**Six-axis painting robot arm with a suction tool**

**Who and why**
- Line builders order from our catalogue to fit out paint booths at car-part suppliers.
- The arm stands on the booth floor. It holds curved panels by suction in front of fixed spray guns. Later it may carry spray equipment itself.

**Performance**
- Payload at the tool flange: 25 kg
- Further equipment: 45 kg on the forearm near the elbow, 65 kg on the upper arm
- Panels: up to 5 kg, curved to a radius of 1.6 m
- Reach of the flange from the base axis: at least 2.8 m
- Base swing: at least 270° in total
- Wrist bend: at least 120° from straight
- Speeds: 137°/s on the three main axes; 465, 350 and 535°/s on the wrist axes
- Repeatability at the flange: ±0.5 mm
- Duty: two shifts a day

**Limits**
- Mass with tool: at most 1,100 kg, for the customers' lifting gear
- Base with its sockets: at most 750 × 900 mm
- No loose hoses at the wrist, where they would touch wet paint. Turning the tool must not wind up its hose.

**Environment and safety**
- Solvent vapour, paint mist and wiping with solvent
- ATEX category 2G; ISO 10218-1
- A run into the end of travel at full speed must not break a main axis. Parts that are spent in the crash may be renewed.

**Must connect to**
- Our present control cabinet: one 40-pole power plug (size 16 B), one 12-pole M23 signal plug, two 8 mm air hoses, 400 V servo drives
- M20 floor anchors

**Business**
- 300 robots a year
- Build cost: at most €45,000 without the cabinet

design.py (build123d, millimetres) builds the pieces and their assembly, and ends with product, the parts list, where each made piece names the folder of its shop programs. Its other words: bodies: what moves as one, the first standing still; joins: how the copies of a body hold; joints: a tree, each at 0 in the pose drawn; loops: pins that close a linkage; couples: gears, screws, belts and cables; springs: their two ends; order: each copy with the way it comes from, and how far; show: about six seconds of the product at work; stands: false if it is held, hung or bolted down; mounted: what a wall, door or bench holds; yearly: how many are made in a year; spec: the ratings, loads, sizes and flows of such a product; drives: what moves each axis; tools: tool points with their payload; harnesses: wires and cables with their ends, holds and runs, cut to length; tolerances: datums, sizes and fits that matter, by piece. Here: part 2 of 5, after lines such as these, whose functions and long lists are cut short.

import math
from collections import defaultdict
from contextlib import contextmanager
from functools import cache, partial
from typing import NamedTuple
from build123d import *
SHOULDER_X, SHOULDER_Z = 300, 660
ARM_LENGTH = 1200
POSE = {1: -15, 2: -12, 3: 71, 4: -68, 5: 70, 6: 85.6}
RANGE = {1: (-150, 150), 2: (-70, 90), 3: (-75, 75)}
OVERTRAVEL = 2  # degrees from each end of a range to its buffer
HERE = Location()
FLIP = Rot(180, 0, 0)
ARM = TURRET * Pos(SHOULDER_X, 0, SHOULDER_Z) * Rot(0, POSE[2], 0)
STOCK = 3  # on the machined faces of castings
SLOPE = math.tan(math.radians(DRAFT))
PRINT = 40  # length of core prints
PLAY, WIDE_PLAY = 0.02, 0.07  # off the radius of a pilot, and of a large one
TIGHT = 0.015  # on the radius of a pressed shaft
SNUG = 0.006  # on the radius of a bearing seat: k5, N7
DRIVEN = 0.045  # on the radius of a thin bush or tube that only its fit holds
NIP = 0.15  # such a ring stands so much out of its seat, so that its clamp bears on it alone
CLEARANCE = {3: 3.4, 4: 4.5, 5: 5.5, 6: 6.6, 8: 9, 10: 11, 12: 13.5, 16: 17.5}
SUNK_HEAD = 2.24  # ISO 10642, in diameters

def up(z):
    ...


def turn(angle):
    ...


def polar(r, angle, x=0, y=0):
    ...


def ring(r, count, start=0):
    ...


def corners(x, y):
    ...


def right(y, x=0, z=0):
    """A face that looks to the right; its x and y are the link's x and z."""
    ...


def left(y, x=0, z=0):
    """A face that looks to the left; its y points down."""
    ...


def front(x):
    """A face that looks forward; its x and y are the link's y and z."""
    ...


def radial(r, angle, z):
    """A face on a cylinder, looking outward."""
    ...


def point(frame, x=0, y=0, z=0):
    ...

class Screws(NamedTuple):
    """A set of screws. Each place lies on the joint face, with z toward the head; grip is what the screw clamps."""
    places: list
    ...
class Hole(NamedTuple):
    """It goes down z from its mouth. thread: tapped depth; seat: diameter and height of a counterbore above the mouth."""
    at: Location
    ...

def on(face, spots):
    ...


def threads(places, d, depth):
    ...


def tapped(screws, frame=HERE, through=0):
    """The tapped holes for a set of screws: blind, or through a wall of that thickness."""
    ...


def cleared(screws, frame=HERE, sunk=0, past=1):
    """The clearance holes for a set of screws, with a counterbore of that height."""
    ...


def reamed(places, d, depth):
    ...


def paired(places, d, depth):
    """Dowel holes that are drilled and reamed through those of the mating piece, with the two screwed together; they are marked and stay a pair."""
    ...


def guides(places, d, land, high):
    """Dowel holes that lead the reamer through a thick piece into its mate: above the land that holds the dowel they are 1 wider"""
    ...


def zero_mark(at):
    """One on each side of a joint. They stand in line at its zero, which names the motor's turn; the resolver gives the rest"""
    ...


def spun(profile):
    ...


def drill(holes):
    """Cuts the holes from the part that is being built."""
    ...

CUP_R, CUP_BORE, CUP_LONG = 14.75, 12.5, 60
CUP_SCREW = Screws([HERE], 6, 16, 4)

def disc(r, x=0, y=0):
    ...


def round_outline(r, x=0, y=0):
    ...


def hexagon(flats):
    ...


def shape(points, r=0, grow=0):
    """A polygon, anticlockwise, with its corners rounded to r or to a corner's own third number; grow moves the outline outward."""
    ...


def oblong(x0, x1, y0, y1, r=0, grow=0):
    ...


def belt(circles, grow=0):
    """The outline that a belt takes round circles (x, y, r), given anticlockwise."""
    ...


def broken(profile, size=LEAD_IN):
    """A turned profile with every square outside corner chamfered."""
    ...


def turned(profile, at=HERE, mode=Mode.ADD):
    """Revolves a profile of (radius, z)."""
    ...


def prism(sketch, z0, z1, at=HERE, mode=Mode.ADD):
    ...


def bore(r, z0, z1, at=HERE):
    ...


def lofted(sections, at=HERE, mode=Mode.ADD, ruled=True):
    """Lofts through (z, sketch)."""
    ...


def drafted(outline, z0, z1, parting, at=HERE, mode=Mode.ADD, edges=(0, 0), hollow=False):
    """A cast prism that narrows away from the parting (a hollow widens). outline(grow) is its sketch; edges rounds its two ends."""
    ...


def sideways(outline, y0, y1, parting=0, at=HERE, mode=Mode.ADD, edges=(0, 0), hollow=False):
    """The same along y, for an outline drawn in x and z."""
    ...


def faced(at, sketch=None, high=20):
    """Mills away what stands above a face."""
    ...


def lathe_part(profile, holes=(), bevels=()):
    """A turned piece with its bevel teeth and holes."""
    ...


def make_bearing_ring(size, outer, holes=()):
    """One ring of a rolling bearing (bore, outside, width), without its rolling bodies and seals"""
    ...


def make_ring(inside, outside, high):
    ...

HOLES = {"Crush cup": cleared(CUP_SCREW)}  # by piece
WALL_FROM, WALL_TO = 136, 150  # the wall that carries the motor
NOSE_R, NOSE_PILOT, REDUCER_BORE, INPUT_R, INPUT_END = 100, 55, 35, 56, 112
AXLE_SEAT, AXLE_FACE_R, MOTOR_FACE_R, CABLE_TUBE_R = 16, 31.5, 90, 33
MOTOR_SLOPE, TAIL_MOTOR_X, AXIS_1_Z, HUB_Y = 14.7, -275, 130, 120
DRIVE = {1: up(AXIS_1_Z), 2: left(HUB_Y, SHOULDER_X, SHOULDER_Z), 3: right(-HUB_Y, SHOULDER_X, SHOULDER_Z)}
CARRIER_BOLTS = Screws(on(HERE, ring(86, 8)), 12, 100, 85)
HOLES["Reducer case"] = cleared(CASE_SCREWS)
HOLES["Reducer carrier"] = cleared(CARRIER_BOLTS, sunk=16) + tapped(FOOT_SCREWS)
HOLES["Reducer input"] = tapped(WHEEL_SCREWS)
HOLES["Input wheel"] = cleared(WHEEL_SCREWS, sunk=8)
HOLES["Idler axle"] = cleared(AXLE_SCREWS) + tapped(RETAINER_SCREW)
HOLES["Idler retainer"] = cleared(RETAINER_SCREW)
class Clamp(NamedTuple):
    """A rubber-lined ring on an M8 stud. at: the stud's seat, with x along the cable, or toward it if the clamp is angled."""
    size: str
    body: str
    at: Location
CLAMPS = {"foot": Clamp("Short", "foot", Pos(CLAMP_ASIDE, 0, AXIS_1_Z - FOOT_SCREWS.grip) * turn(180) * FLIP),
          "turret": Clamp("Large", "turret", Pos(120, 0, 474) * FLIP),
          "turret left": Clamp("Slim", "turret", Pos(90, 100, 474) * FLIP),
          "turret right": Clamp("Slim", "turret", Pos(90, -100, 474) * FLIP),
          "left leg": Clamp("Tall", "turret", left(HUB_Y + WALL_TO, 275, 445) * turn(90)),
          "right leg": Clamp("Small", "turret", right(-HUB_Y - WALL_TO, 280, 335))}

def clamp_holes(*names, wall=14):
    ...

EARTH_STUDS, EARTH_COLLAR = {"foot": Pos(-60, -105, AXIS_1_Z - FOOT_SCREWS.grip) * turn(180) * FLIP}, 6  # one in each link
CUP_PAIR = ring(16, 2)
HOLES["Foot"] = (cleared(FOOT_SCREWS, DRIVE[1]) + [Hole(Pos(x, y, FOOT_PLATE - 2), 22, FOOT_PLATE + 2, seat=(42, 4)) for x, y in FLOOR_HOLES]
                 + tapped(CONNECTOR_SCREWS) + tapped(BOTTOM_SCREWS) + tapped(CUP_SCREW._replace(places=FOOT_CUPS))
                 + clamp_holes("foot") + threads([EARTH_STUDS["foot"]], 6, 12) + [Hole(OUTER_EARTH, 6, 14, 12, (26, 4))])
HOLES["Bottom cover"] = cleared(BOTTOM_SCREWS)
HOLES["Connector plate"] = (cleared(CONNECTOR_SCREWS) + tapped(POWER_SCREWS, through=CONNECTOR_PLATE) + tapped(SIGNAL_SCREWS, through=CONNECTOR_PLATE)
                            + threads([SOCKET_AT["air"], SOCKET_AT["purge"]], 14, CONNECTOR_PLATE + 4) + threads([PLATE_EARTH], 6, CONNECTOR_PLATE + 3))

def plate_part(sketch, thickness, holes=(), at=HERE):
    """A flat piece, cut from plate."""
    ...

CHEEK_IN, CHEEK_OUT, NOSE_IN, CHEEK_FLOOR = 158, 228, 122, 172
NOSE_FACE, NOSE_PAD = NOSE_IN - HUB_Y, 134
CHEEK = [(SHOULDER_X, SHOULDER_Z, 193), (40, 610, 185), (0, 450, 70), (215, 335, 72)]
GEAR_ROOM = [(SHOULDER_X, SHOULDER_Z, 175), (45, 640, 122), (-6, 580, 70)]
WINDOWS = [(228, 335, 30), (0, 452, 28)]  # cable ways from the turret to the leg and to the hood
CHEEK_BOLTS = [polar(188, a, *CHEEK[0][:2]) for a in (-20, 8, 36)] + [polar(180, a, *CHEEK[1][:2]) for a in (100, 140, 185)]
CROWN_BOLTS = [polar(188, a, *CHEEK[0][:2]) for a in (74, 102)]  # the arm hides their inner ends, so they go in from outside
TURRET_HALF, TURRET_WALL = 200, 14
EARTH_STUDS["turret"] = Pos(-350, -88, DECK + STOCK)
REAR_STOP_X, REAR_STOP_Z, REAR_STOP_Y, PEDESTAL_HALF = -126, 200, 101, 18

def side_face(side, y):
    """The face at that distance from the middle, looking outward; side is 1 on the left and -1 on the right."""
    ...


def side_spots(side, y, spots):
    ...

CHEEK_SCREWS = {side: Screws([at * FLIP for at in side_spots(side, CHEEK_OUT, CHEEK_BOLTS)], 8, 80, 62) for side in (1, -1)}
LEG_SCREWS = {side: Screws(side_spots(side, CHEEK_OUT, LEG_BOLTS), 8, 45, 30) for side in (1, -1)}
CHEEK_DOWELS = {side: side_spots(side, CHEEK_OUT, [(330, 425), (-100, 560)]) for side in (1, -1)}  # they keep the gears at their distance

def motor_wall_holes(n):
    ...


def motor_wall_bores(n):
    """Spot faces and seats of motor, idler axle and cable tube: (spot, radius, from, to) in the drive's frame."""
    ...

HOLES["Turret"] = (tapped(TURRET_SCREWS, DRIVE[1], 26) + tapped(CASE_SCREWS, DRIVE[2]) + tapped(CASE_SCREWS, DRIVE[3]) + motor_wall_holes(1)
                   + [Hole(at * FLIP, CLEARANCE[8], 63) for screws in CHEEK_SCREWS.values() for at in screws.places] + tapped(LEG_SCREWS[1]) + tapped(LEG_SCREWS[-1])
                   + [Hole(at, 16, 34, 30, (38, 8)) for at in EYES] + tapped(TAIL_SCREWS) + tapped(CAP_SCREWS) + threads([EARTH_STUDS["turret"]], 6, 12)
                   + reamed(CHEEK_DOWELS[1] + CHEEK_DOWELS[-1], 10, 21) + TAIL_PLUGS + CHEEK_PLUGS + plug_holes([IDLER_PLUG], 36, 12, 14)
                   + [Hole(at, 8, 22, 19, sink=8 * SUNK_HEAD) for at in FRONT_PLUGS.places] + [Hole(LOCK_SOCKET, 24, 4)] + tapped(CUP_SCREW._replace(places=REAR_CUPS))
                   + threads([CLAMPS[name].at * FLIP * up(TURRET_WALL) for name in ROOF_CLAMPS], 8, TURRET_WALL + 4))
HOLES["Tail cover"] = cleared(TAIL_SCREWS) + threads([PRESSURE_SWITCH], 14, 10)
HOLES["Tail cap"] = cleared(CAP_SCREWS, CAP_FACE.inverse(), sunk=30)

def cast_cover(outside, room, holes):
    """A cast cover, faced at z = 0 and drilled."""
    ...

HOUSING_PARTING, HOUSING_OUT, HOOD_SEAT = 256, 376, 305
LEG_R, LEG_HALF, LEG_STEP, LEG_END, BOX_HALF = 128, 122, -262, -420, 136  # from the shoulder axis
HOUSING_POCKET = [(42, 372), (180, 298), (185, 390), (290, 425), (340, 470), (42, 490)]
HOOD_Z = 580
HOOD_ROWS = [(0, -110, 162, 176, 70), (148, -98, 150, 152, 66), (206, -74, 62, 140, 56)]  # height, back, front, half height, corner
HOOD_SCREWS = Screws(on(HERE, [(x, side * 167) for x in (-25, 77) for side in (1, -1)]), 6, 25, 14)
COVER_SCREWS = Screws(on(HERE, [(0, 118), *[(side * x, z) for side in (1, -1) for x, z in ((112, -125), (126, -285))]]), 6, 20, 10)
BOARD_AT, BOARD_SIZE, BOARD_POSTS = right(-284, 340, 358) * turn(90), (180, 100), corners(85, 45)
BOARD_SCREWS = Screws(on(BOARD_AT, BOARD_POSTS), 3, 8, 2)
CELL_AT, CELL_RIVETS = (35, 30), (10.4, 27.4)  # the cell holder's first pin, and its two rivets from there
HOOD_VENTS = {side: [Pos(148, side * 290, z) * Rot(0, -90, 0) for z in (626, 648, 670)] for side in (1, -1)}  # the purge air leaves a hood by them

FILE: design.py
def cover_face(side):
    return side_spots(side, HOUSING_OUT, [(SHOULDER_X, SHOULDER_Z)])[0] * turn(90 + 90 * side)


def hood_face(side):
    return side_spots(side, HOOD_SEAT, [(0, HOOD_Z)])[0]


def board_posts(side):
    return side_spots(side, -BOARD_AT.position.Y, [point(at)[::2] for at in BOARD_SCREWS.places])


def leg_outline(grow):
    return shape([(-LEG_HALF, LEG_END + 30, 30), (LEG_HALF, LEG_END + 30, 30), (LEG_HALF, 10, 30), (-LEG_HALF, 10, 30)], grow=grow)


def leg_box_outline(grow):
    return shape([(-BOX_HALF, LEG_END, 48), (BOX_HALF, LEG_END, 48), (BOX_HALF, LEG_STEP, 24), (-BOX_HALF, LEG_STEP, 24)], grow=grow)


def leg_room_outline(grow):
    return shape([(-116, LEG_END + 14, 36), (116, LEG_END + 14, 36), (116, LEG_STEP - 14, 10), (102, LEG_STEP + 4, 10), (102, 106, 100), (-102, 106, 100),
                  (-102, LEG_STEP + 4, 10), (-116, LEG_STEP - 14, 10)], grow=grow)


def hood_outline(row, grow):
    _, back, ahead, half, corner = row
    return oblong(back, ahead, -half, half, corner, grow)


def hood_room_outline(grow):
    return oblong(-99, 150, -159, 159, 62, grow)


@cache
def drive_housing_casting(side):
    """The right one is drawn; the left one is its mirror image."""
    if side > 0:
        return drive_housing_casting(-1).mirror(Plane.XZ)
    axis, hood, floor = right(0, SHOULDER_X, SHOULDER_Z), right(0, 0, HOOD_Z), HUB_Y + WALL_TO + STOCK
    with BuildPart() as housing:
        drafted(partial(belt, CHEEK), CHEEK_OUT - STOCK, HOUSING_PARTING + 18, HOUSING_PARTING, right(0), edges=(0, 16))
        for x, z in CHEEK_BOLTS + CROWN_BOLTS:
            drafted(round_outline(14, x, z), CHEEK_OUT - STOCK, HOUSING_PARTING + 10, HOUSING_PARTING, right(0), edges=(0, 8))
        turned([(0, 270), (160, 270), (146, 284), (140, 305), (134, 368), (LEG_R + 1, HOUSING_OUT - 2), (LEG_R, HOUSING_OUT + STOCK), (0, HOUSING_OUT + STOCK)], axis)
        for outline in (leg_outline, leg_box_outline):
            drafted(lambda grow: outline(grow + 2.6), HOUSING_PARTING - 10, HOUSING_OUT + STOCK, HOUSING_PARTING, axis, edges=(9, 0))
        for angle in (0, 62, 118):
            lofted([(262, disc(26, 156)), (290, disc(19, 137)), (352, disc(12, 121))], axis * turn(angle))  # stiffening swells
        lofted([(270, hood_outline(HOOD_ROWS[0], 8)), (HOOD_SEAT + STOCK, hood_outline(HOOD_ROWS[0], 1))], hood)
        drafted(lambda grow: hood_outline(HOOD_ROWS[0], grow + 9), HOUSING_PARTING - 8, 271, HOUSING_PARTING, hood)
        drafted(partial(belt, GEAR_ROOM), CHEEK_OUT - 10, HOUSING_PARTING, HOUSING_PARTING, right(0), Mode.SUBTRACT, hollow=True)
        drafted(partial(shape, HOUSING_POCKET, 12), CHEEK_OUT - 10, HOUSING_PARTING, HOUSING_PARTING, right(0), Mode.SUBTRACT, hollow=True)
        drafted(leg_room_outline, floor, HOUSING_OUT + 10, floor, axis, Mode.SUBTRACT, (5, 0), True)
        drafted(hood_room_outline, floor, HOUSING_OUT + 10, floor, hood, Mode.SUBTRACT, (0, 0), True)
        for at in BOARD_SCREWS.places:
            turned([(0, -14), (8, -14), (5, STOCK), (0, STOCK)], at)
    return housing.part


for side, n, name in ((1, 2, "Left"), (-1, 3, "Right")):
    HOLES[f"{name} drive housing"] = (tapped(CHEEK_SCREWS[side]) + cleared(LEG_SCREWS[side], sunk=20) + motor_wall_holes(n) + tapped(COVER_SCREWS, cover_face(side))
                                      + tapped(HOOD_SCREWS, hood_face(side)) + [Hole(CLAMPS[f"{name.lower()} leg"].at, 8, 16, 13, (18, 5))]
                                      + [Hole(at * FLIP, 10.1, 19) for at in CHEEK_DOWELS[side]] + tapped(BOARD_SCREWS) * (side < 0)
                                      + [Hole(at, 16, 54) for at in HOOD_VENTS[side]])
HOLES["Drive cover"] = cleared(COVER_SCREWS, sunk=22)
HOLES["Motor hood"] = [Hole(at * FLIP, CLEARANCE[6], HOOD_SCREWS.grip + 1) for at in HOOD_SCREWS.places]


def make_drive_housing(side):
    n = 2 if side > 0 else 3
    with BuildPart() as housing:
        add(drive_housing_casting(side))
        faced(side_face(side, CHEEK_OUT) * FLIP)
        faced(cover_face(side))
        faced(hood_face(side), hood_outline(HOOD_ROWS[0], 3), 80)
        for at in board_posts(side):
            faced(at, disc(8), 5)
        for spot, r, z0, z1 in motor_wall_bores(n):
            bore(r, z0, z1, DRIVE[n] * Pos(*spot))
        for at, (*_, r) in zip(side_spots(side, CHEEK_OUT, WINDOWS), WINDOWS):
            bore(r, 0, 47, at)
        drill(HOLES[f"{'Left' if side > 0 else 'Right'} drive housing"])
    return housing.part


def make_measuring_board():
    """Reads the six resolvers and counts their turns"""
    x, y = (size / 2 for size in BOARD_SIZE)
    spots = BOARD_POSTS + [(CELL_AT[0] + along, CELL_AT[1]) for along in CELL_RIVETS]
    return plate_part(oblong(-x, x, -y, y), BOARD_SCREWS.grip, [Hole(at, 3.2, 3) for at in on(up(BOARD_SCREWS.grip), spots)])


def drive_cover_outline(grow):
    return shape([(-LEG_HALF, LEG_END + 40, 20), (LEG_HALF, LEG_END + 40, 20), (LEG_HALF, 121, 120), (-LEG_HALF, 121, 120)], grow=grow)


@cache
def drive_cover_outside():
    with BuildPart() as cover:
        drafted(round_outline(LEG_R), -STOCK, 14, -STOCK, edges=(0, 4))
        drafted(drive_cover_outline, -STOCK, 24, -STOCK, edges=(0, 8))
        drafted(leg_box_outline, -STOCK, 30, -STOCK, edges=(0, 12))
    return cover.part


@cache
def drive_cover_room():
    with BuildPart() as room:
        drafted(leg_room_outline, -PRINT, 17, -STOCK, edges=(0, 5))
        drafted(partial(oblong, -109, 109, LEG_END + 21, LEG_STEP - 16, 30), 10, 23, -STOCK, edges=(0, 4))
    return room.part


def make_drive_cover():
    return cast_cover(drive_cover_outside(), drive_cover_room(), HOLES["Drive cover"])


def hood_notches(wall):
    """They let the screw heads down to the rim."""
    for x, y, _ in (at.position for at in HOOD_SCREWS.places):
        drafted(lambda grow: belt([(x, y, 7), (x, 1.2 * y, 20)], grow + wall), -PRINT if wall else HOOD_SCREWS.grip, 200, -PRINT, mode=Mode.SUBTRACT, hollow=True)


@cache
def motor_hood_outside():
    with BuildPart() as hood:
        lofted([(row[0] or -STOCK, hood_outline(row, 0)) for row in HOOD_ROWS])
        fillet(hood.faces().sort_by(Axis.Z)[-1].edges(), 14)
        hood_notches(0)
    return hood.part


@cache
def motor_hood_room():
    with BuildPart() as room:
        lofted([(row[0] - down, hood_outline(row, -wall)) for row, down, wall in zip(HOOD_ROWS, (STOCK, 3, 7), (9, 7, 7))])
        hood_notches(6)
        drafted(lambda grow: hood_outline(HOOD_ROWS[0], grow - 9), -PRINT, -STOCK, -STOCK)
    return room.part


def make_motor_hood():
    return cast_cover(motor_hood_outside(), motor_hood_room(), HOLES["Motor hood"])


# ---------------------------------------------------------------- Vertical arm
ARM_PARTING, ARM_HALF, ARM_WALL, ROOT_HALF, DRUM_R, DISC_R = -20, 145, 10, 118, 162, 162
ARM_BOX = [(-119, 236), (183, 236), (104, 1035), (-203, 1035)]
ARM_ROOT = [(-118, 60), (135, 60), (204, 232), (200, 270), (-118, 270)]
ARM_NECK = [(-190, 1020), (106, 1000), (106, 1100), (-118, 1112)]
BOX = Pos(32, 0, 236) * Rot(0, -6, 0)  # the box leans back against the line of the axes
WEB_RIGHT, WEB_LEFT, HUB_NECK = -6, 14, 56
DISC_SEAT, DISC_THICK, HEAD_FACE, HEAD_BOSS, HEAD_BOSS_R = -117, 8, -13, 19, 132
CHAIN_Y, CHAIN_ROOM = -65, (-106, -24)
# The chain's peak pull and its overhang load the elbow bearing like 64 kN, and its static rating is 135.
ELBOW_BEARING, ELBOW_SEAT, ELBOW_SHOULDER = (115, 240, 28), 3, 92
ELBOW_PILOT, SPROCKET_FACE = ELBOW_BEARING[0] / 2, ELBOW_SEAT - ELBOW_BEARING[2] + 4  # the housing's hub and the sprocket meet inside the bearing
ROOT_BEARING, ROOT_BEARING_AT = (200, 226, 13), -105
ROOT_CLAMP_FACE, ROOT_CLAMP_R, ROOT_SHOULDER = right(-ROOT_HALF), 130, -98  # a ring clamps its outer ring against a shoulder
ROOT_CLAMP = disc(ROOT_CLAMP_R) - disc(108)
ROOT_CLAMP_SCREWS = Screws(on(ROOT_CLAMP_FACE, ring(121, 12, 15)), 5, 16, 4, "Countersunk screw")
ELBOW = Pos(0, 0, ARM_LENGTH)

HATCH, HATCH_OPENING, HATCH_THICK = (-129, 129, -99, 99, 45), (-96, 96, -68, 68, 36), 6
HATCH_FACES = [BOX * right(-ARM_HALF, 0, z) for z in (687, 467)]
HATCH_BOLTS = Screws(on(HERE, [*corners(85, 85), *corners(115, 53)]), 8, 20, HATCH_THICK, "Hexagon bolt")
HATCH_FITTINGS = [Pos(x, z, HATCH_THICK) * turn(angle) for x, z, angle in ((-72, 49, -95), (-46, 42, -80), (-56, -45, 75), (-30, -45, -100))]
ARM_SIDE = BOX * right(-ARM_HALF)  # its threads and those of the back are for paint equipment; bolts and plugs blank those that go through
SIDE_BOLTS = Screws(on(ARM_SIDE, [(-90, 347), (-95, 181), (66, 352), (62, 104), (125, 64), (-125, 41)]), 8, 12, 0, "Hexagon bolt")
SIDE_SCREW, SIDE_PLUGS = Screws(on(ARM_SIDE, [(86, 288)]), 5, 10, 0), on(ARM_SIDE, [(44, 222), (84, 222)])
SPARE_THREADS = on(ARM_SIDE, [*[(x, z) for x in (-54, 0, 54) for z in (252, 356)], (-85, 797), (122, 777), (57, 577), (-31, 137), (-25, 127)])
BACK_SCREWS = Screws([BOX * Pos(0, side * 72 + y, 575 + z) * turn(180) * front(149.5 - SLOPE * abs(side * 72 + y - ARM_PARTING))
                      for side in (1, -1) for y, z in ((-44, 0), (44, 0), (0, -30), (0, 30))], 5, 10, 0)
FRONT_FACE, FRONT_COVER = BOX * Pos(0, 0, 280) * front(186), (-126, 126, -235, 235, 30)
FRONT_BOLTS = Screws(on(HERE, [*corners(110, 192), *corners(110, 64), *corners(65, 220)]), 8, 20, HATCH_THICK, "Hexagon bolt")
REAR_FACES = [BOX * Pos(0, y, 340) * turn(180) * front(152) for y in (66, -66)]
REAR_COVER, REAR_OPENING = (-62, 62, -135, 135, 8), (-34, 34, -105, 105, 16)
REAR_BOLTS = Screws(on(HERE, [*corners(49, 120), (49, 0), (-49, 0)]), 8, 16, HATCH_THICK, "Hexagon bolt")
DISC_FACE = ELBOW * right(DISC_SEAT)
DISC_SCREWS = Screws(on(HERE, ring(155, 16, 11.25)), 5, 20, DISC_THICK, "Countersunk screw")
OIL_PLUG = Screws([ELBOW * right(-68) * radial(DISC_R + 1, 172, 0)], 8, 12, 0, "Countersunk screw")
STOP_FACE, STOP_ANGLE, BUFFER_HIGH = -95, RANGE[3][0] - OVERTRAVEL, 30  # the elbow housing's back meets the buffer
BUFFER_AT = ELBOW * Rot(0, STOP_ANGLE, 0) * Pos(0, 36, 140) * front(STOP_FACE - BUFFER_HIGH)
BUFFER_PAD, BUFFER_POCKET = (-50, 62), [(-206, 1038), (-180, 1038), (-158, 1066), (-180, 1074), (-206, 1056)]  # a channel runs up the right side of its pad
BUFFER_PAD_BOLT = Screws([right(BUFFER_PAD[0] + 1, -164, 1086)], 8, 12, 0, "Hexagon bolt")  # takes a bonding wire of paint equipment

HUB_CIRCLE = 46
HUB_SCREWS = Screws(on(right(WEB_LEFT), ring(HUB_CIRCLE, 4, 30) + ring(HUB_CIRCLE, 4, 60)), 10, 40, WEB_LEFT - WEB_RIGHT)
HUB_DOWELS = on(right(WEB_LEFT), ring(HUB_CIRCLE, 4))
GUARD_SEAT, GUARD_SPOTS, GUARD_POST = right(WEB_RIGHT - 2), [(44, 62), (-44, 62)], 24  # a plate on two posts keeps the harness off the chain hub
GUARD_SCREWS = Screws(on(HERE, GUARD_SPOTS), 6, 16, 4, "Countersunk screw")
GUARD_STUD = 11
DRUM_SEAL = (260, 300, 20)  # its lip runs on the anchor ring
ELBOW_BEARING_SCREWS = Screws(on(HERE, ring(108.5, 12, -3)), 8, 35, 19)  # they straddle the balancer's way through the boss, and are tightened to 30 N m
ELBOW_HUB_SCREWS = ELBOW_BEARING_SCREWS._replace(places=on(HERE, ring(69.5, 12)))
UPPER_SPROCKET, SPROCKET_CIRCLE = ELBOW * right(SPROCKET_FACE), 48.5
UPPER_SPROCKET_SCREWS = Screws(on(HERE, ring(SPROCKET_CIRCLE, 6, 35) + ring(SPROCKET_CIRCLE, 6, 55)), 8, 80, 56)  # two between each dowel and the next
SPROCKET_DOWELS, SPROCKET_DOWEL_DEEP = ring(SPROCKET_CIRCLE, 6, 15), 23  # they carry the elbow's torque from the sprocket into the housing
LINER_FACE = ELBOW * right(CHAIN_ROOM[1])
LINER_LEGS = [(-38, -130), (38, -130)]
LINER_SCREWS = Screws(on(HERE, LINER_LEGS), 5, 10, 3)

# The spring balancer pulls with 14 to 25 kN, and takes up to 2210 N m off axis 2
BALANCER_Y, PIVOT_X, PIVOT_Z, ANCHOR_R = 60, 22, 990, 90
BALL_HALF, PIVOT_FACE = 10, 16  # from the middle of a rod end to its side, and to the face that carries it
PIVOT_R, COLLAR_R, COLLAR_SUNK, PIVOT_END, WASHER = 12.5, 26, 5, BALL_HALF + 0.2, (17, 30, 3)
CAN_R, CAN_BORE, CAN_TOP, CAN_LENGTH = 62, 54, -60, 587
CAN_ASIDE = 12  # the opening that it goes in by lies so much further left, wholly under the bracket
CAN_LEAN = 1.4  # it goes in leaning, so that its lower end passes the anchor ring, and is then swung onto the pin
BRACKET_FACE = Pos(PIVOT_X, BALANCER_Y + CAN_ASIDE, 1029)
BRACKET_PLATE, BRACKET_SEAT, BRACKET_THICK = (-74, 74, -67, 70, 12), (-130, 190, -67.5, 140, 62.5), 22
BRACKET_SCREWS = Screws(on(HERE, [(x, y) for x in (-58, 58) for y in (-46, 52)]), 8, 30, 13)
PIVOT_SCREW = Screws([up(-COLLAR_SUNK)], 16, 55, COLLAR_SUNK + PIVOT_FACE + PIVOT_END + WASHER[2])
UPPER_PIVOT = BRACKET_FACE.inverse() * right(BALANCER_Y + PIVOT_FACE, PIVOT_X, PIVOT_Z)
ANCHOR_FACE, ANCHOR_THICK = BALANCER_Y + PIVOT_FACE - HUB_Y, 26
ANCHOR_PIVOT = up(ANCHOR_FACE) * FLIP * Pos(0, ANCHOR_R)
ANCHOR_RING_SCREWS = Screws(on(up(NOSE_FACE), ring(120, 12)), 10, 25, 8)
ANCHOR_DOWELS = on(up(NOSE_FACE), ring(120, 4, 45))
ANCHOR_SPOT = polar(ANCHOR_R, 90 + POSE[2])
HOLES["Turret"] += cleared(ANCHOR_RING_SCREWS, DRIVE[2], sunk=12) + reamed([DRIVE[2] * at * up(20) for at in ANCHOR_DOWELS], 10, 24)
# Forward, a rib in the arm's left drum meets two crush cups on a block of the anchor ring: 2200 J in 15 degrees; at full speed the arm brings 1650
RIB_ANGLE, RIB_TO, FRONT_STOP_R, FRONT_STOP_Y = -68, 58, 94, 41
RIB = [(54, CUP_LONG / 2), (152, CUP_LONG / 2), (135, 80), (42, 58)]
STOP_BLOCK_AT = up(ANCHOR_FACE) * FLIP * turn(RIB_ANGLE - RANGE[2][1] - OVERTRAVEL)

STOP_BLOCK, STOP_BLOCK_HIGH = [(126, -CUP_LONG / 2, 1), (58, -CUP_LONG / 2), (20, -58), (56, -110), (104, -74)], 52
STOP_BLOCK_SCREWS = Screws(on(HERE, [(94, -58), (62, -60)]), 16, 55, 34)
STOP_BLOCK_DOWELS = on(HERE, [(80, -80), (54, -86)])
FRONT_CUPS = on(left(-CUP_LONG / 2, FRONT_STOP_R, BALANCER_Y + PIVOT_FACE - FRONT_STOP_Y), CUP_PAIR)

PROCESS_FACE = BOX * left(ARM_HALF)
PILOT_AT, VALVE_AT = PROCESS_FACE * Pos(32, -678), PROCESS_FACE * Pos(95, -272)
PILOT_SCREWS = Screws(on(HERE, corners(92, 76)), 6, 20, 11)
VALVE_SCREWS = Screws(on(HERE, [(-24, 45), (24, -45)]), 6, 20, 11)
SHEET = 2
PROCESS_BOX_SCREWS = Screws(on(PROCESS_FACE, [(x, -z) for x in (-128, -98) for z in (385, 560)]), 6, 12, SHEET)

CLAMPS["arm foot"] = Clamp("Medium", "arm", BOX * left(-131, -20, 155) * turn(90))
CLAMPS["arm head"] = Clamp("Medium", "arm", BOX * left(-131, 25, 577) * turn(90))
CLAMPS["arm neck"] = Clamp("Narrow", "arm", right(CHAIN_ROOM[1], 0, 1063) * turn(90))  # between the two runs of the chain
CLAMPS["tool hose"] = Clamp("Hose", "arm", PROCESS_FACE * Pos(-60, -310) * turn(56))
PILOT_INLET, PILOT_SOCKET = on(PILOT_AT, [(-70, -50), (-70, 0)])
EARTH_STUDS["arm"] = PILOT_AT * Pos(-70, 45, -ARM_WALL) * turn(180) * FLIP

HOLES["Arm"] = ([hole for at in HATCH_FACES for hole in tapped(HATCH_BOLTS, at, 14)] + tapped(SIDE_BOLTS, through=14) + tapped(FRONT_BOLTS, FRONT_FACE, 19)
                + [hole for at in REAR_FACES for hole in tapped(REAR_BOLTS, at, 14)] + tapped(DISC_SCREWS, DISC_FACE, 14) + cleared(HUB_SCREWS)
                + tapped(ELBOW_BEARING_SCREWS, ELBOW * right(ELBOW_SEAT), HEAD_BOSS - ELBOW_SEAT) + tapped(BRACKET_SCREWS, BRACKET_FACE, 26)
                + [Hole(BUFFER_AT, 10, 25, 22), Hole(OIL_PLUG.places[0], 8, 21, 18, sink=8 * SUNK_HEAD)]
                + tapped(SIDE_SCREW, through=14) + threads(SIDE_PLUGS, 14, 17) + threads(SPARE_THREADS, 5, 8) + [hole._replace(seat=(10, 2)) for hole in tapped(BACK_SCREWS, through=10)]
                + tapped(PILOT_SCREWS, PILOT_AT, 10) + tapped(VALVE_SCREWS, VALVE_AT, 10) + tapped(PROCESS_BOX_SCREWS, through=10)
                + threads([CLAMPS[name].at * FLIP * up(14) for name in ("arm foot", "arm head")], 8, 18) + [Hole(at, 20, 12) for at in (PILOT_INLET, PILOT_SOCKET)]
                + clamp_holes("arm neck", "tool hose", wall=HEAD_FACE - CHAIN_ROOM[1]) + [Hole(at, 6, 15, 13, (15, 2)) for at in on(GUARD_SEAT, GUARD_SPOTS)]
                + [hole._replace(seat=(18, 2)) for hole in tapped(BUFFER_PAD_BOLT)] + tapped(ROOT_CLAMP_SCREWS) + tapped(LINER_SCREWS, LINER_FACE, HEAD_FACE - CHAIN_ROOM[1])
                + reamed([at * up(HUB_SCREWS.grip) for at in HUB_DOWELS], 10, 25) + threads([EARTH_STUDS["arm"] * FLIP * up(ARM_WALL)], 6, ARM_WALL + 3))
HOLES["Foot"] += zero_mark(Pos(0, -215, 176))
HOLES["Turret"] += zero_mark(right(-TURRET_HALF, 0, 232)) + zero_mark(DRIVE[3] * radial(167, 0, 12))
HOLES["Arm"] += zero_mark(right(-108) * radial(DRUM_R - 2, 0, 0)) + zero_mark(ELBOW * right(6) * radial(HEAD_BOSS_R - 0.5, 180, 0))
# Seats along y: place, radius, from, to
ARM_BORES = [(HERE, ROOT_BEARING[1] / 2 - TIGHT, NIP - ROOT_HALF, ROOT_BEARING_AT), (HERE, HUB_NECK + 2, WEB_RIGHT - 5, WEB_RIGHT), (HERE, CABLE_TUBE_R, WEB_RIGHT, 18),
             (Pos(ANCHOR_SPOT[0], 0, ANCHOR_SPOT[1]), 17, -10, 18), (ELBOW, ELBOW_BEARING[1] / 2 + WIDE_PLAY, CHAIN_ROOM[1] - 1, ELBOW_SEAT), (HERE, HUB_NECK, WEB_LEFT, 18),
             (HERE, DRUM_SEAL[1] / 2, ROOT_HALF - DRUM_SEAL[2], ROOT_HALF + 1)]
HATCH_SLOT = (-110, -25, 570, 584, 6)


@cache
def arm_outside():
    along = partial(sideways, parting=ARM_PARTING)
    with BuildPart() as arm:
        along(partial(shape, ARM_BOX, 16), -ARM_HALF - STOCK, ARM_HALF + STOCK, edges=(9, 9))
        along(partial(shape, [(130, -10), (174, -14), (192, 38), (192, 520), (130, 700)], 12), -132, 132, at=BOX, edges=(5, 5))
        along(partial(oblong, -158, -130, 195, 485, 8), -134, 134, at=BOX)
        along(partial(shape, ARM_ROOT, 12), 2 - ROOT_HALF, ROOT_HALF - 2, edges=(6, 6))
        along(round_outline(DRUM_R), -ROOT_HALF, ROOT_HALF, edges=(5, 5))
        along(round_outline(DISC_R + 2, 0, ARM_LENGTH), DISC_SEAT - STOCK, HEAD_FACE)
        sideways(round_outline(ROOT_CLAMP_R + 1), -ROOT_HALF - STOCK, 1 - ROOT_HALF, -ROOT_HALF + 1)
        along(partial(oblong, REAR_STOP_X - 1.4, -112, REAR_STOP_Z - 22, REAR_STOP_Z + 22, 4), 3 - ROOT_HALF, ROOT_HALF - 3)  # meets the rear stop
        along(round_outline(HEAD_BOSS_R, 0, ARM_LENGTH), ARM_PARTING, HEAD_BOSS, edges=(0, 4))
        bore(CAN_R + 1.5, 30, 320, BRACKET_FACE * Rot(-CAN_LEAN, 0, 0))  # lets the balancer pass
        along(partial(shape, ARM_NECK, 6), -114, HEAD_FACE)
        pad = [point(BUFFER_AT, 0, y, 0.7)[::2] for y in (-26, 29)]
        along(partial(shape, [(-200, 1020), (-112, 1020), *pad], 4), *BUFFER_PAD)  # carries the buffer
        sideways(partial(shape, BUFFER_POCKET, 4), BUFFER_PAD[0] - 1, ARM_PARTING - 6, ARM_PARTING - 6, mode=Mode.SUBTRACT, hollow=True)
        sideways(partial(shape, [(-186, 1038), (-130, 1038), (-140, 1072), (-183, 1082)], 6), ARM_PARTING + 4, 70, ARM_PARTING, mode=Mode.SUBTRACT, hollow=True)
        sideways(partial(oblong, -46, 46, 168, 234, 8), -160, -62, -62, mode=Mode.SUBTRACT, hollow=True)
        prism(disc(26, 0, -60), 160, 240)
        sideways(partial(oblong, -50, 50, 160, 184, 3), -100, -60, -60)
    return arm.part


def arm_groove():
    """Parts the two drums of the root."""
    with BuildPart() as groove:
        turned([(DRUM_R - 12, 10), (DRUM_R + PRINT, 6), (DRUM_R + PRINT + 1, -ARM_PARTING), (DRUM_R + PRINT, 30), (DRUM_R - 12, 26)], right(0))
        prism(oblong(-250, 250, -250, 52), 0, 40, right(0), Mode.INTERSECT)
    return groove.part


@cache
def arm_room():
    along = partial(sideways, parting=ARM_PARTING)
    with BuildPart() as room:
        along(partial(shape, [(-110, 248), (172, 248), (97.5, 1008), (-190, 1008)], 10), -131, ARM_HALF - ARM_WALL, edges=(5, 5))
        prism(shape([(-107, 60), (122, 60), (168, 200), (164, 280), (-107, 280)], 8), -104, -CHAIN_ROOM[0], right(0))
        prism(oblong(-59, 59, 152, 248, 10), 50, 140, right(0), Mode.SUBTRACT)
        prism(disc(138), 0, -CHAIN_ROOM[0], right(0))
        along(round_outline(148), 0, ROOT_HALF + PRINT)
        prism(disc(155), -WEB_LEFT - STOCK, STOCK - WEB_RIGHT, right(0), Mode.SUBTRACT)
        prism(shape(RIB, 5), -RIB_TO, 0, right(0) * turn(RIB_ANGLE), Mode.SUBTRACT)
        for shoulder in (disc(ROOT_CLAMP_R) - oblong(60, 103, 0, 140) - oblong(-103, -60, 0, 140)).faces():  # the chain's two runs pass it
            prism(shoulder, -ROOT_SHOULDER, ROOT_HALF, right(0), Mode.SUBTRACT)
        sideways(round_outline(ROOT_BEARING[1] / 2 - STOCK), -ROOT_HALF - PRINT, ROOT_SHOULDER + 1, ROOT_SHOULDER + 1)
        prism(oblong(-135, 98, 960, 1110, 6), -CHAIN_ROOM[1], -CHAIN_ROOM[0], right(0))
        prism(shape([(-200, 1000), (-105, 1112), (-200, 1112)]), 20, 110, right(0), Mode.SUBTRACT)
        sideways(round_outline(149, 0, ARM_LENGTH), DISC_SEAT - PRINT, CHAIN_ROOM[1], CHAIN_ROOM[1])
        prism(disc(ELBOW_BEARING[1] / 2 - STOCK, 0, ARM_LENGTH), STOCK - ELBOW_SEAT, 33, right(0))
        along(round_outline(ELBOW_SHOULDER, 0, ARM_LENGTH), ARM_PARTING, HEAD_BOSS + PRINT)
        along(partial(shape, [(120, 14), (171, 44), (171, 515), (120, 655)], 6), -120, 120, at=BOX)
        prism(disc(CAN_R + 1.5), -30, 7, BRACKET_FACE)
        for at in HATCH_FACES:
            drafted(partial(oblong, *HATCH_OPENING), -20, PRINT, -20, at)
        along(partial(oblong, 120, 186 + PRINT, 90, 470, 16), -90, 90, at=BOX, edges=(10, 10))
    return room.part


def make_arm():
    with BuildPart() as arm:
        add(arm_outside())
        add([arm_room(), arm_groove()], mode=Mode.SUBTRACT)
        for at in (left(ARM_HALF), right(-ARM_HALF)):
            faced(at)
        faced(FRONT_FACE, oblong(-150, 150, -320, 320))
        faced(REAR_FACES[0], oblong(-100, 230, -160, 160))
        faced(DISC_FACE, disc(DISC_R + 2), 5)
        faced(BRACKET_FACE, oblong(*BRACKET_SEAT), 10)
        faced(ROOT_CLAMP_FACE * up(-NIP), disc(ROOT_CLAMP_R + 2), 5)
        for at, r, y0, y1 in ARM_BORES:
            bore(r, y0, y1, at * left(0))
        for at in REAR_FACES:
            prism(oblong(*REAR_OPENING), -17, 0, at, Mode.SUBTRACT)
        prism(oblong(*HATCH_SLOT), -4, 0, ARM_SIDE, Mode.SUBTRACT)
        drill(HOLES["Arm"])
    return arm.part


HOLES["Lower hatch"] = cleared(HATCH_BOLTS)
HOLES["Upper hatch"] = (cleared(HATCH_BOLTS) + threads(HATCH_FITTINGS, 14, 10)
                        + [Hole(Pos(x, z, HATCH_THICK), 5, 2.5) for x in (-66, -50) for z in range(-24, 30, 12)])  # spare ports, left blind
HOLES["Front cover"] = cleared(FRONT_BOLTS)
HOLES["Rear cover"] = cleared(REAR_BOLTS)
HOLES["Elbow disc"] = cleared(DISC_SCREWS)
DIMPLE_R, DIMPLE_DEEP = 30, 5


def make_hatch(name):
    return plate_part(oblong(*HATCH), HATCH_THICK, HOLES[name])


def make_front_cover():
    return plate_part(oblong(*FRONT_COVER), HATCH_THICK, HOLES["Front cover"])


def make_rear_cover():
    return plate_part(oblong(*REAR_COVER), HATCH_THICK, HOLES["Rear cover"])


def make_elbow_disc():
    with BuildPart() as cover:
        prism(disc(DISC_R + 1), 0, DISC_THICK)
        bore(DIMPLE_R, DISC_THICK - DIMPLE_DEEP, DISC_THICK)
        drill(HOLES["Elbow disc"])
    return cover.part


def make_elbow_buffer():
    with BuildPart() as buffer:
        prism(oblong(-22, 22, -21, 25, 4), 0, BUFFER_HIGH)
        fillet(buffer.faces().sort_by(Axis.Z)[-1].edges(), 3)
        prism(disc(5), -18, 0)
    return buffer.part


# ---------------------------------------------------------------- Shoulder hubs and the chain to the elbow
HUB_FLANGE = [(NOSE_R, -16), (NOSE_R, 0), (NOSE_PILOT, 0), (NOSE_PILOT, -5), (CABLE_TUBE_R, -5)]
SHOULDER_HUB = broken([(CABLE_TUBE_R, WEB_LEFT - HUB_Y), (HUB_NECK - WIDE_PLAY, WEB_LEFT - HUB_Y), (HUB_NECK - WIDE_PLAY, -18), (HUB_NECK + 2, -16), *HUB_FLANGE])
ANCHOR_RING = broken([(HUB_NECK + 4, ANCHOR_FACE), (DRUM_SEAL[0] / 2 - 1.5, ANCHOR_FACE), (DRUM_SEAL[0] / 2, ANCHOR_FACE + 4), (DRUM_SEAL[0] / 2, NOSE_FACE),
                      (NOSE_R + 3, NOSE_FACE), (NOSE_R + 3, ANCHOR_FACE + ANCHOR_THICK), (HUB_NECK + 4, ANCHOR_FACE + ANCHOR_THICK)])

# ISO 606 100-2. It pulls with 13 kN at rest and 39 kN at the drive's peak; it bears 51 kN without fatigue and breaks at 222 kN. It is greased through the plug in the arm's head.
# The turnbuckles leave 2 kN in the idle run; that run goes slack before the peak, so its tension adds nothing to it.
CHAIN_PITCH, ROLLER, CHAIN_INSIDE, CHAIN_ROWS, CHAIN_WIDTH, LINK_HEIGHT, LINK_THICK = 31.75, 19.05, 19, 35.8, 75.6, 30.1, 4
SPROCKET_TEETH, SPROCKET_TIP, SPROCKET_HUB, SPROCKET_BORE, TOOTH_HALF = 16, 87, 64, 38, 8.5
SPROCKET_R = CHAIN_PITCH / 2 / math.sin(math.pi / SPROCKET_TEETH)
SPROCKET_SEAT, CHAIN_HUB_SEAT = SPROCKET_FACE - CHAIN_Y, -HUB_Y - CHAIN_Y  # from the mounting face to the chain's middle
SPROCKET_HALF = CHAIN_ROWS / 2 + TOOTH_HALF


def tooth_rows(middle):
    """The turned outline of two rows of teeth, and of the groove between them."""
    row = [(SPROCKET_HUB, -TOOTH_HALF), (SPROCKET_TIP - 6, -TOOTH_HALF), (SPROCKET_TIP, 2 - TOOTH_HALF)]
    row += [(r, -z) for r, z in row[::-1]]
    return [(r, middle + side * CHAIN_ROWS / 2 + z) for side in (-1, 1) for r, z in row][1:-1]


def pivot_holes(places, wall):
    return [hole._replace(seat=(2 * COLLAR_R, COLLAR_SUNK)) for at in places for hole in tapped(PIVOT_SCREW, at, wall - COLLAR_SUNK)]


ROOT_JOURNAL = ROOT_BEARING[0] / 2 + SNUG  # with no collar: the reducer alone places the hub along the axis
CHAIN_HUB = broken([(CABLE_TUBE_R, CHAIN_HUB_SEAT - SPROCKET_HALF), *tooth_rows(CHAIN_HUB_SEAT), (SPROCKET_HUB, CHAIN_HUB_SEAT + SPROCKET_HALF), (SPROCKET_HUB, -16),
                    (ROOT_JOURNAL, -16), (ROOT_JOURNAL, 0), *HUB_FLANGE[2:]])
SPROCKET = broken([(SPROCKET_BORE, 0), (ELBOW_PILOT - PLAY, 0), (ELBOW_PILOT - PLAY, 4.5), (SPROCKET_HUB, 4.5), (SPROCKET_HUB, SPROCKET_SEAT - SPROCKET_HALF), *tooth_rows(SPROCKET_SEAT),
                   (SPROCKET_BORE, SPROCKET_SEAT + SPROCKET_HALF)])
HOLES["Shoulder hub"] = tapped(CARRIER_BOLTS, through=16) + tapped(HUB_SCREWS, left(HUB_Y).inverse()) + paired([left(HUB_Y).inverse() * at for at in HUB_DOWELS], 10, 21)
HOLES["Chain hub"] = tapped(CARRIER_BOLTS, through=15)
HOLES["Harness guard"], HOLES["Guard post"] = cleared(GUARD_SCREWS), threads([up(GUARD_POST)], 6, 14)
HOLES["Anchor ring"] = (tapped(ANCHOR_RING_SCREWS) + paired(ANCHOR_DOWELS, 10, 20) + pivot_holes([ANCHOR_PIVOT], ANCHOR_THICK)
                        + tapped(STOP_BLOCK_SCREWS, STOP_BLOCK_AT) + paired([STOP_BLOCK_AT * at for at in STOP_BLOCK_DOWELS], 10, 19))
HOLES["Stop block"] = cleared(STOP_BLOCK_SCREWS, sunk=19) + guides(STOP_BLOCK_DOWELS, 10, 19, STOP_BLOCK_HIGH) + tapped(CUP_SCREW._replace(places=FRONT_CUPS))
HOLES["Root bearing clamp"] = cleared(ROOT_CLAMP_SCREWS)
HOLES["Sprocket"] = cleared(UPPER_SPROCKET_SCREWS, sunk=15) + guides(on(HERE, SPROCKET_DOWELS), 10, 13, SPROCKET_SEAT + SPROCKET_HALF)


def make_shoulder_hub():
    return lathe_part(SHOULDER_HUB, HOLES["Shoulder hub"])


def make_chain_hub():
    """The lower sprocket is cut in one with it."""
    return sprocket_part(CHAIN_HUB, CHAIN_HUB_SEAT, HOLES["Chain hub"])


def guard_outline():
    return belt([(0, 0, 45), (*GUARD_SPOTS[0], 14), (0, 66, 30), (*GUARD_SPOTS[1], 14)])


def make_harness_guard():
    return plate_part(guard_outline(), GUARD_SCREWS.grip, HOLES["Harness guard"])


def make_guard_post():
    """A hexagon with a stud below, and the same thread in its top."""
    with BuildPart() as post:
        prism(hexagon(12), 0, GUARD_POST)
        prism(disc(GUARD_SCREWS.d / 2), -GUARD_STUD, 0)
        drill(HOLES["Guard post"])
    return post.part


def make_anchor_ring():
    """Stands still inside the arm's left drum, and carries the balancer's lower pin and the forward stop."""
    return lathe_part(ANCHOR_RING, HOLES["Anchor ring"])


def make_stop_block():
    return plate_part(shape(STOP_BLOCK, 6), STOP_BLOCK_HIGH, HOLES["Stop block"])


def make_root_bearing_clamp():
    return plate_part(ROOT_CLAMP, ROOT_CLAMP_SCREWS.grip, HOLES["Root bearing clamp"], ROOT_CLAMP_FACE)


def make_elbow_bearing_ring(outer):
    return make_bearing_ring(ELBOW_BEARING, outer, cleared(ELBOW_BEARING_SCREWS if outer else ELBOW_HUB_SCREWS, sunk=10))


LINER_R, LINER_WALL, LINER_FROM, LINER_TO, LINER_LEG_R = SPROCKET_BORE - 1.5, LINER_SCREWS.grip, -66, 71.5, 9
LINER_DRAFT, LINER_LIP = 0.012, 2.5


def liner_cone(r, z, spot=(0, 0), mode=Mode.ADD):
    """It narrows from the elbow liner's face down to z."""
    turned([(0, z), (r - LINER_DRAFT * (LINER_TO - z), z), (r, LINER_TO), (0, LINER_TO)], Pos(*spot), mode)


def make_elbow_liner():
    """It stands still with the arm. Its tongue covers the sprocket's teeth, and its tube lines the bores of sprocket and housing for the harness."""
    tongue = belt([(0, 0, 58), *[(*spot, LINER_LEG_R + 1) for spot in LINER_LEGS]]) - oblong(-20, 20, -160, -92, 8)
    with BuildPart() as liner:
        prism(tongue, LINER_TO - LINER_WALL, LINER_TO)
        for r, z, spot in [(LINER_R, LINER_FROM, (0, 0)), *[(LINER_LEG_R, 0, spot) for spot in LINER_LEGS]]:
            liner_cone(r, z, spot)
        liner_cone(LINER_R - LINER_WALL, LINER_FROM, mode=Mode.SUBTRACT)
        for mouth, radius in ((-1, 5), (0, LINER_LIP)):
            fillet(liner.faces().sort_by(Axis.Z)[mouth].inner_wires()[0].edges(), radius)
        for spot in LINER_LEGS:
            liner_cone(LINER_LEG_R - LINER_WALL, LINER_WALL, spot, Mode.SUBTRACT)
        drill(cleared(LINER_SCREWS))
    return liner.part


def sprocket_gap():
    seat = ROLLER / 2 + 0.08
    return belt([(SPROCKET_R + 0.06, 0, seat), (SPROCKET_R + 12, 0, seat + 5.5)])


def sprocket_part(profile, middle, holes):
    with BuildPart() as sprocket:
        turned(profile)
        for k in range(SPROCKET_TEETH):
            prism(sprocket_gap(), middle - SPROCKET_HALF - 1, middle + SPROCKET_HALF + 1, turn(360 * k / SPROCKET_TEETH), Mode.SUBTRACT)
        drill(holes)
    return sprocket.part


def make_sprocket():
    return sprocket_part(SPROCKET, SPROCKET_SEAT, HOLES["Sprocket"])


def make_elbow_chain():
    """A length of chain on each sprocket, and two tension rods between them. x is forward and y runs up the arm."""
    long, short = 8, 2  # pitches that hang from a sprocket on its two sides
    pins = ([(-SPROCKET_R, k * CHAIN_PITCH) for k in range(long, 0, -1)] + [polar(SPROCKET_R, 180 + 360 * k / SPROCKET_TEETH) for k in range(SPROCKET_TEETH // 2 + 1)]
            + [(SPROCKET_R, (k + 1) * CHAIN_PITCH) for k in range(short)])
    with BuildPart() as length:
        for k, (a, b) in enumerate(zip(pins, pins[1:])):
            inside = CHAIN_INSIDE / 2 + LINK_THICK * (k % 2)
            for z in [row * CHAIN_ROWS / 2 + side * (inside + LINK_THICK / 2) for row in (-1, 1) for side in (-1, 1)]:
                prism(belt([(*pin, LINK_HEIGHT / 2 - 2 * (k % 2)) for pin in (a, b)]), z - LINK_THICK / 2, z + LINK_THICK / 2)
        half = [(0, CHAIN_WIDTH / 2), (5, CHAIN_WIDTH / 2), (5, SPROCKET_HALF + 3), (ROLLER / 2, SPROCKET_HALF + 3)]
        add([Pos(*pin) * spun([*half, *[(r, -z) for r, z in half[::-1]]]) for pin in pins])
        z0, z1 = short * CHAIN_PITCH, ARM_LENGTH - long * CHAIN_PITCH
        for low in (z0, z1 - 34):
            prism(oblong(SPROCKET_R - 11, SPROCKET_R + 11, low, low + 34), -SPROCKET_HALF, SPROCKET_HALF)
        turned([(0, z0 + 30), (14, z0 + 30), (14, z0 + 100), (10, z0 + 100), (10, z1 - 100), (14, z1 - 100), (14, z1 - 30), (0, z1 - 30)], left(0, SPROCKET_R))
    with BuildPart() as chain:
        add([length.part, Pos(0, ARM_LENGTH) * turn(180) * length.part])
    return chain.part


# ---------------------------------------------------------------- Spring balancer
BALANCER_SPAN = math.dist(ANCHOR_SPOT, (PIVOT_X, PIVOT_Z))

CAN = ARM * Pos(PIVOT_X, BALANCER_Y, PIVOT_Z) * Rot(0, math.degrees(math.asin((PIVOT_X - ANCHOR_SPOT[0]) / BALANCER_SPAN)), 0)
ROD = CAN * up(-BALANCER_SPAN)
ROD_R, ROD_FROM, ROD_TO, ROD_END_REACH, ROD_THREAD = 16, 58, 770, 94, 24
CAN_BOTTOM, CAN_SPIGOT, CAN_HUB = CAN_TOP - CAN_LENGTH, 3, 28
OUTER_SEAT, INNER_SEAT = ROD_TO + 56, ROD_TO + 20  # on the piston
# Two nested springs of opposite hand: wire, outside, active coils, free length, seat. They are of ground 51CrV4, shot-peened and preset.
# From upright to level the inside of their coils goes from 520 to 895 MPa, and 36 of travel is left.
SPRINGS = {"Balancer spring": (18, 102, 22.5, 707, OUTER_SEAT), "Inner balancer spring": (10.5, 60, 36.5, 664, INNER_SEAT)}
SPRING_FITTED = {name: spring[-1] - BALANCER_SPAN - CAN_BOTTOM for name, spring in SPRINGS.items()}
# Two greased tubes of phenolic laminate keep steel off steel: the liner guides piston and outer spring, and the guide the inner one.
CAN_LINER_BORE, CAN_LINER_LONG, GLUE = 52, CAN_LENGTH - CAN_SPIGOT - 0.5, 0.05
GUIDE_R, GUIDE_WALL, GUIDE_FROM, GUIDE_TO = 18.5, 2, CAN_BOTTOM - 8, CAN_BOTTOM + 395
CAN_NIPPLE = radial(CAN_R, 0, CAN_BOTTOM + 340)  # behind the arm's front cover
CAN_HEAD_SCREWS = Screws(on(up(CAN_TOP), ring((CAN_R + CAN_BORE) / 2, 16)), 4, 25, 16)
CAN_FOOT_SCREWS = Screws(on(up(CAN_BOTTOM) * FLIP, ring((CAN_R + CAN_BORE) / 2, 16)), 4, 20, 12)
PISTON_SCREW = Screws([up(ROD_TO)], 16, 40, 16)
CAN_HEAD_TOP, PISTON_R = CAN_TOP + CAN_HEAD_SCREWS.grip, CAN_LINER_BORE - 0.3
CAN_HEAD = broken([(0, -ROD_END_REACH), (21, -ROD_END_REACH), (21, CAN_TOP - CAN_SPIGOT - 2), (23, CAN_TOP - CAN_SPIGOT), (CAN_BORE - 0.3, CAN_TOP - CAN_SPIGOT), (CAN_BORE - 0.3, CAN_TOP),
                   (CAN_R, CAN_TOP), (CAN_R, CAN_HEAD_TOP), (0, CAN_HEAD_TOP)])
CAN_FOOT = broken([(ROD_R + 2, CAN_BOTTOM - CAN_HUB), (30, CAN_BOTTOM - CAN_HUB), (50, CAN_BOTTOM - CAN_FOOT_SCREWS.grip), (CAN_R, CAN_BOTTOM - CAN_FOOT_SCREWS.grip), (CAN_R, CAN_BOTTOM),
                   (GUIDE_R + GLUE, CAN_BOTTOM), (GUIDE_R + GLUE, GUIDE_FROM), (ROD_R + 2, GUIDE_FROM)])
PISTON = broken([(9, ROD_TO), (GUIDE_R, ROD_TO), (GUIDE_R, INNER_SEAT), (32, INNER_SEAT), (32, OUTER_SEAT), (PISTON_R, OUTER_SEAT), (PISTON_R, OUTER_SEAT + 10), (23, OUTER_SEAT + 10),
                 (23, INNER_SEAT + 14), (13, INNER_SEAT + 14), (13, ROD_TO + PISTON_SCREW.grip), (9, ROD_TO + PISTON_SCREW.grip)], 1)
ROD_BUSH = broken([(ROD_R + 0.08, CAN_BOTTOM - CAN_HUB), (ROD_R + 2 + DRIVEN, CAN_BOTTOM - CAN_HUB), (ROD_R + 2 + DRIVEN, GUIDE_FROM), (ROD_R + 0.08, GUIDE_FROM)], 0.3)
PIVOT_BUSH = broken([(8.25, -COLLAR_SUNK), (COLLAR_R + TIGHT, -COLLAR_SUNK), (COLLAR_R + TIGHT, 4), (15, 4), (15, PIVOT_FACE - BALL_HALF), (PIVOT_R - PLAY, PIVOT_FACE - BALL_HALF),
                     (PIVOT_R - PLAY, PIVOT_FACE + PIVOT_END), (8.25, PIVOT_FACE + PIVOT_END)], 0.3)
# The can is closed in a fixture whose ram draws the rod out by its thread, so that the head goes on unloaded. Two M10 set screws in the jack holes then keep the
# piston off the head, at the length of the two pins; they are tools, and come out through the bracket's plugs when both pins are fast.
JACK_SPOTS = ring(40, 2)
JACK_PLUGS = on(Pos(0, -CAN_ASIDE, BRACKET_THICK), JACK_SPOTS)
# The lug is widest on the side that its bending stretches, and runs into the plate in a fillet: 90 MPa at full pull, or 130 in the fillet.
LUG_FACE, LUG_THICK, BRACKET_LUG_LONG, LUG_FILLET = PIVOT_FACE - CAN_ASIDE, 28, 71, 8
BRACKET_LUG = [(-38, LUG_FACE + 6, 6), (38, LUG_FACE + 6, 6), (13, LUG_FACE + LUG_THICK - 8, 8), (-13, LUG_FACE + LUG_THICK - 8, 8)]
HOLES["Spring can"] = tapped(CAN_HEAD_SCREWS) + tapped(CAN_FOOT_SCREWS) + threads([CAN_NIPPLE], 6, CAN_R - CAN_BORE + 3)
HOLES["Can liner"] = [Hole(CAN_NIPPLE * up(CAN_BORE - CAN_R), 8, 4)]
HOLES["Can head"] = cleared(CAN_HEAD_SCREWS) + threads([up(CAN_HEAD_TOP)], ROD_THREAD, ROD_END_REACH + CAN_HEAD_TOP + 5) + threads(on(up(CAN_HEAD_TOP), JACK_SPOTS), 10, 24)
HOLES["Can foot"] = cleared(CAN_FOOT_SCREWS)
HOLES["Pull rod"] = tapped(PISTON_SCREW) + threads([up(ROD_FROM) * FLIP], ROD_THREAD, 40)
HOLES["Balancer bracket"] = cleared(BRACKET_SCREWS, sunk=10) + pivot_holes([UPPER_PIVOT], LUG_THICK) + threads(JACK_PLUGS, 14, BRACKET_THICK + 4)


def make_spring_can():
    return lathe_part([(CAN_BORE, CAN_BOTTOM), (CAN_R, CAN_BOTTOM), (CAN_R, CAN_TOP), (CAN_BORE, CAN_TOP)], HOLES["Spring can"])


def make_can_liner():
    return plate_part(disc(CAN_BORE - GLUE) - disc(CAN_LINER_BORE), CAN_LINER_LONG, HOLES["Can liner"], up(CAN_BOTTOM))


def make_spring_guide():
    return plate_part(disc(GUIDE_R) - disc(GUIDE_R - GUIDE_WALL), GUIDE_TO - GUIDE_FROM, at=up(GUIDE_FROM))


def make_can_head():
    return lathe_part(CAN_HEAD, HOLES["Can head"])


def make_can_foot():
    return lathe_part(CAN_FOOT, HOLES["Can foot"])


def make_rod_bush():
    return lathe_part(ROD_BUSH)


def make_pivot_bush():
    """The pin of a rod end. Its collar is pressed into a seat, which takes the side load; the screw clamps the bush, and not the ball."""
    return lathe_part(PIVOT_BUSH)


def make_pull_rod():
    return lathe_part([(0, ROD_FROM), (ROD_R, ROD_FROM), (ROD_R, ROD_TO), (0, ROD_TO)], HOLES["Pull rod"])


def make_piston():
    return lathe_part(PISTON)


def make_balancer_spring(name):
    """The room that its coils take"""
    wire, outside, *_ = SPRINGS[name]
    return make_ring(outside - 2 * wire, outside, SPRING_FITTED[name])


def make_balancer_bracket():
    with BuildPart() as bracket:
        prism(oblong(*BRACKET_PLATE), 0, BRACKET_THICK)
        prism(belt(BRACKET_LUG), -BRACKET_LUG_LONG, 0)
        fillet(bracket.faces().filter_by(Plane.XY).sort_by(Axis.Z)[1].inner_wires()[0].edges(), LUG_FILLET)
        drill(HOLES["Balancer bracket"])
    return bracket.part


def make_rod_end():
    """ISO 12240-4, series E, size 25; its shank points up z."""
    with BuildPart() as eye:
        prism(disc(ROD_THREAD / 2), 26, ROD_END_REACH)
        turned(broken([(0, -8.5), (32, -8.5), (32, 8.5), (0, 8.5)], 2), right(0))
        Sphere(17.8, rotation=(90, 0, 0), mode=Mode.SUBTRACT)
    return eye.part


def make_rod_end_ball():
    with BuildPart() as ball:
        Sphere(17.75, rotation=(90, 0, 0))
        prism(disc(20), -BALL_HALF, BALL_HALF, right(0), Mode.INTERSECT)
        bore(PIVOT_R, -BALL_HALF, BALL_HALF, right(0))
    return ball.part


# ---------------------------------------------------------------- Process equipment on the arm's left side
PROCESS_BACK, PROCESS_DEEP, PROCESS_LONG = -304, 125, 220  # the box's back, and how far its walls reach forward
PROCESS_BOX = BOX * front(PROCESS_BACK)
PROCESS_OUTLINE = [(ARM_HALF, 258), (245, 258), (320, 345), (320, 618), (ARM_HALF, 618)]  # of its back, outside
PROCESS_WALLS = [(PROCESS_DEEP, 0), (PROCESS_LONG, 0), (PROCESS_DEEP, 0), (PROCESS_DEEP + 25, 0), (PROCESS_LONG, 100)]  # height, and how far short of the corner its bend ends
BEND_R, CORNER_GAP, BEND_RELIEF = 2, 0.5, 2
KNOCK_OUT = (214, 294, 38, 170, 22)  # a tongue in the wall on the arm's side, which is broken out for an atomiser's hoses: along the bend, and from the back
BOND_BOLT = Screws([Pos(192, 448)], 8, 16, SHEET, "Hexagon bolt")  # with its nut, it takes the bonding wires of paint equipment
CONDUIT_R, CONDUIT_Y = 31, 235
CONDUIT_FOOT = BOX * Pos(-228, CONDUIT_Y, 618)
CONDUIT_BLOCK, CONDUIT_BLOCK_HIGH = (-66, 66, -44, 44, 40), 30
CONDUIT_SCREWS = Screws(on(CONDUIT_FOOT * FLIP, [(48, 0), (-48, 0)]), 6, 12, SHEET)
# At each end two half rings reach into a corrugation of the conduit: it can turn there, but not come out
KEEPER = (disc(39) - disc(CONDUIT_R - 2.5)) & oblong(0.5, 50, -50, 50)
KEEPER_SCREWS = Screws(on(HERE, [polar(35, angle) for angle in (45, -45)]), 3, 8, SHEET)
BLOCK_KEEPERS = [up(CONDUIT_BLOCK_HIGH) * turn(angle) for angle in (0, 180)]
HOLES["Conduit keeper"] = cleared(KEEPER_SCREWS)
HOLES["Conduit block"] = tapped(CONDUIT_SCREWS, CONDUIT_FOOT.inverse()) + [hole for at in BLOCK_KEEPERS for hole in tapped(KEEPER_SCREWS, at)]
HOLES["Process box"] = cleared(PROCESS_BOX_SCREWS, PROCESS_BOX.inverse()) + cleared(CONDUIT_SCREWS, PROCESS_BOX.inverse()) + cleared(BOND_BOLT)


def process_box_folds():
    """For each wall: where its bend leaves the flat back (x along the bend, y inward), how long the bend is, how high the wall, and how far it runs on."""
    flat = shape(PROCESS_OUTLINE, grow=-BEND_R - SHEET)
    points = [min((Vector(v) for v in flat.vertices()), key=lambda v: (v - Vector(*p)).length) for p in PROCESS_OUTLINE]
    return [(Plane(a, b - a, (0, 0, 1)).location, (b - a).length - short, high, short) for a, b, (high, short) in zip(points, [*points[1:], points[0]], PROCESS_WALLS)]


def wall_end(length, high, short):
    """The stretch of a wall that runs on beside its bend; x along the bend, y from the box's back."""
    return oblong(length - 1, length + short - CORNER_GAP, BEND_R + SHEET + BEND_RELIEF, high)


def knock_out_slit():
    return (oblong(*KNOCK_OUT) - oblong(*KNOCK_OUT, -SHEET)) & oblong(0, 400, 0, KNOCK_OUT[3] - KNOCK_OUT[4] - 10)


def make_process_box():
    outside = BEND_R + SHEET
    with BuildPart() as box:
        prism(shape(PROCESS_OUTLINE, grow=-outside), 0, SHEET)
        for at, length, high, short in process_box_folds():
            wall = shape([(1, 0), (1, SHEET), (-BEND_R, SHEET, BEND_R), (-BEND_R, high), (-outside, high), (-outside, 0, outside)])
            prism(wall, CORNER_GAP, length - CORNER_GAP, at * front(0))
            if short:
                prism(wall_end(length, high, short), BEND_R, outside, at * right(0))
                prism(knock_out_slit(), BEND_R, outside, at * right(0), Mode.SUBTRACT)
        bore(CONDUIT_R + 2, -SHEET - 1, 1, PROCESS_BOX.inverse() * CONDUIT_FOOT)
        drill(HOLES["Process box"])
    return box.part


def make_nut():
    """ISO 4032 M8."""
    with BuildPart() as nut:
        prism(hexagon(13) - disc(4), 0, 6.8)
        turned([(0, 0), (6.2, 0), (7.6, 0.8), (7.6, 6), (6.2, 6.8), (0, 6.8)], mode=Mode.INTERSECT)
    return nut.part
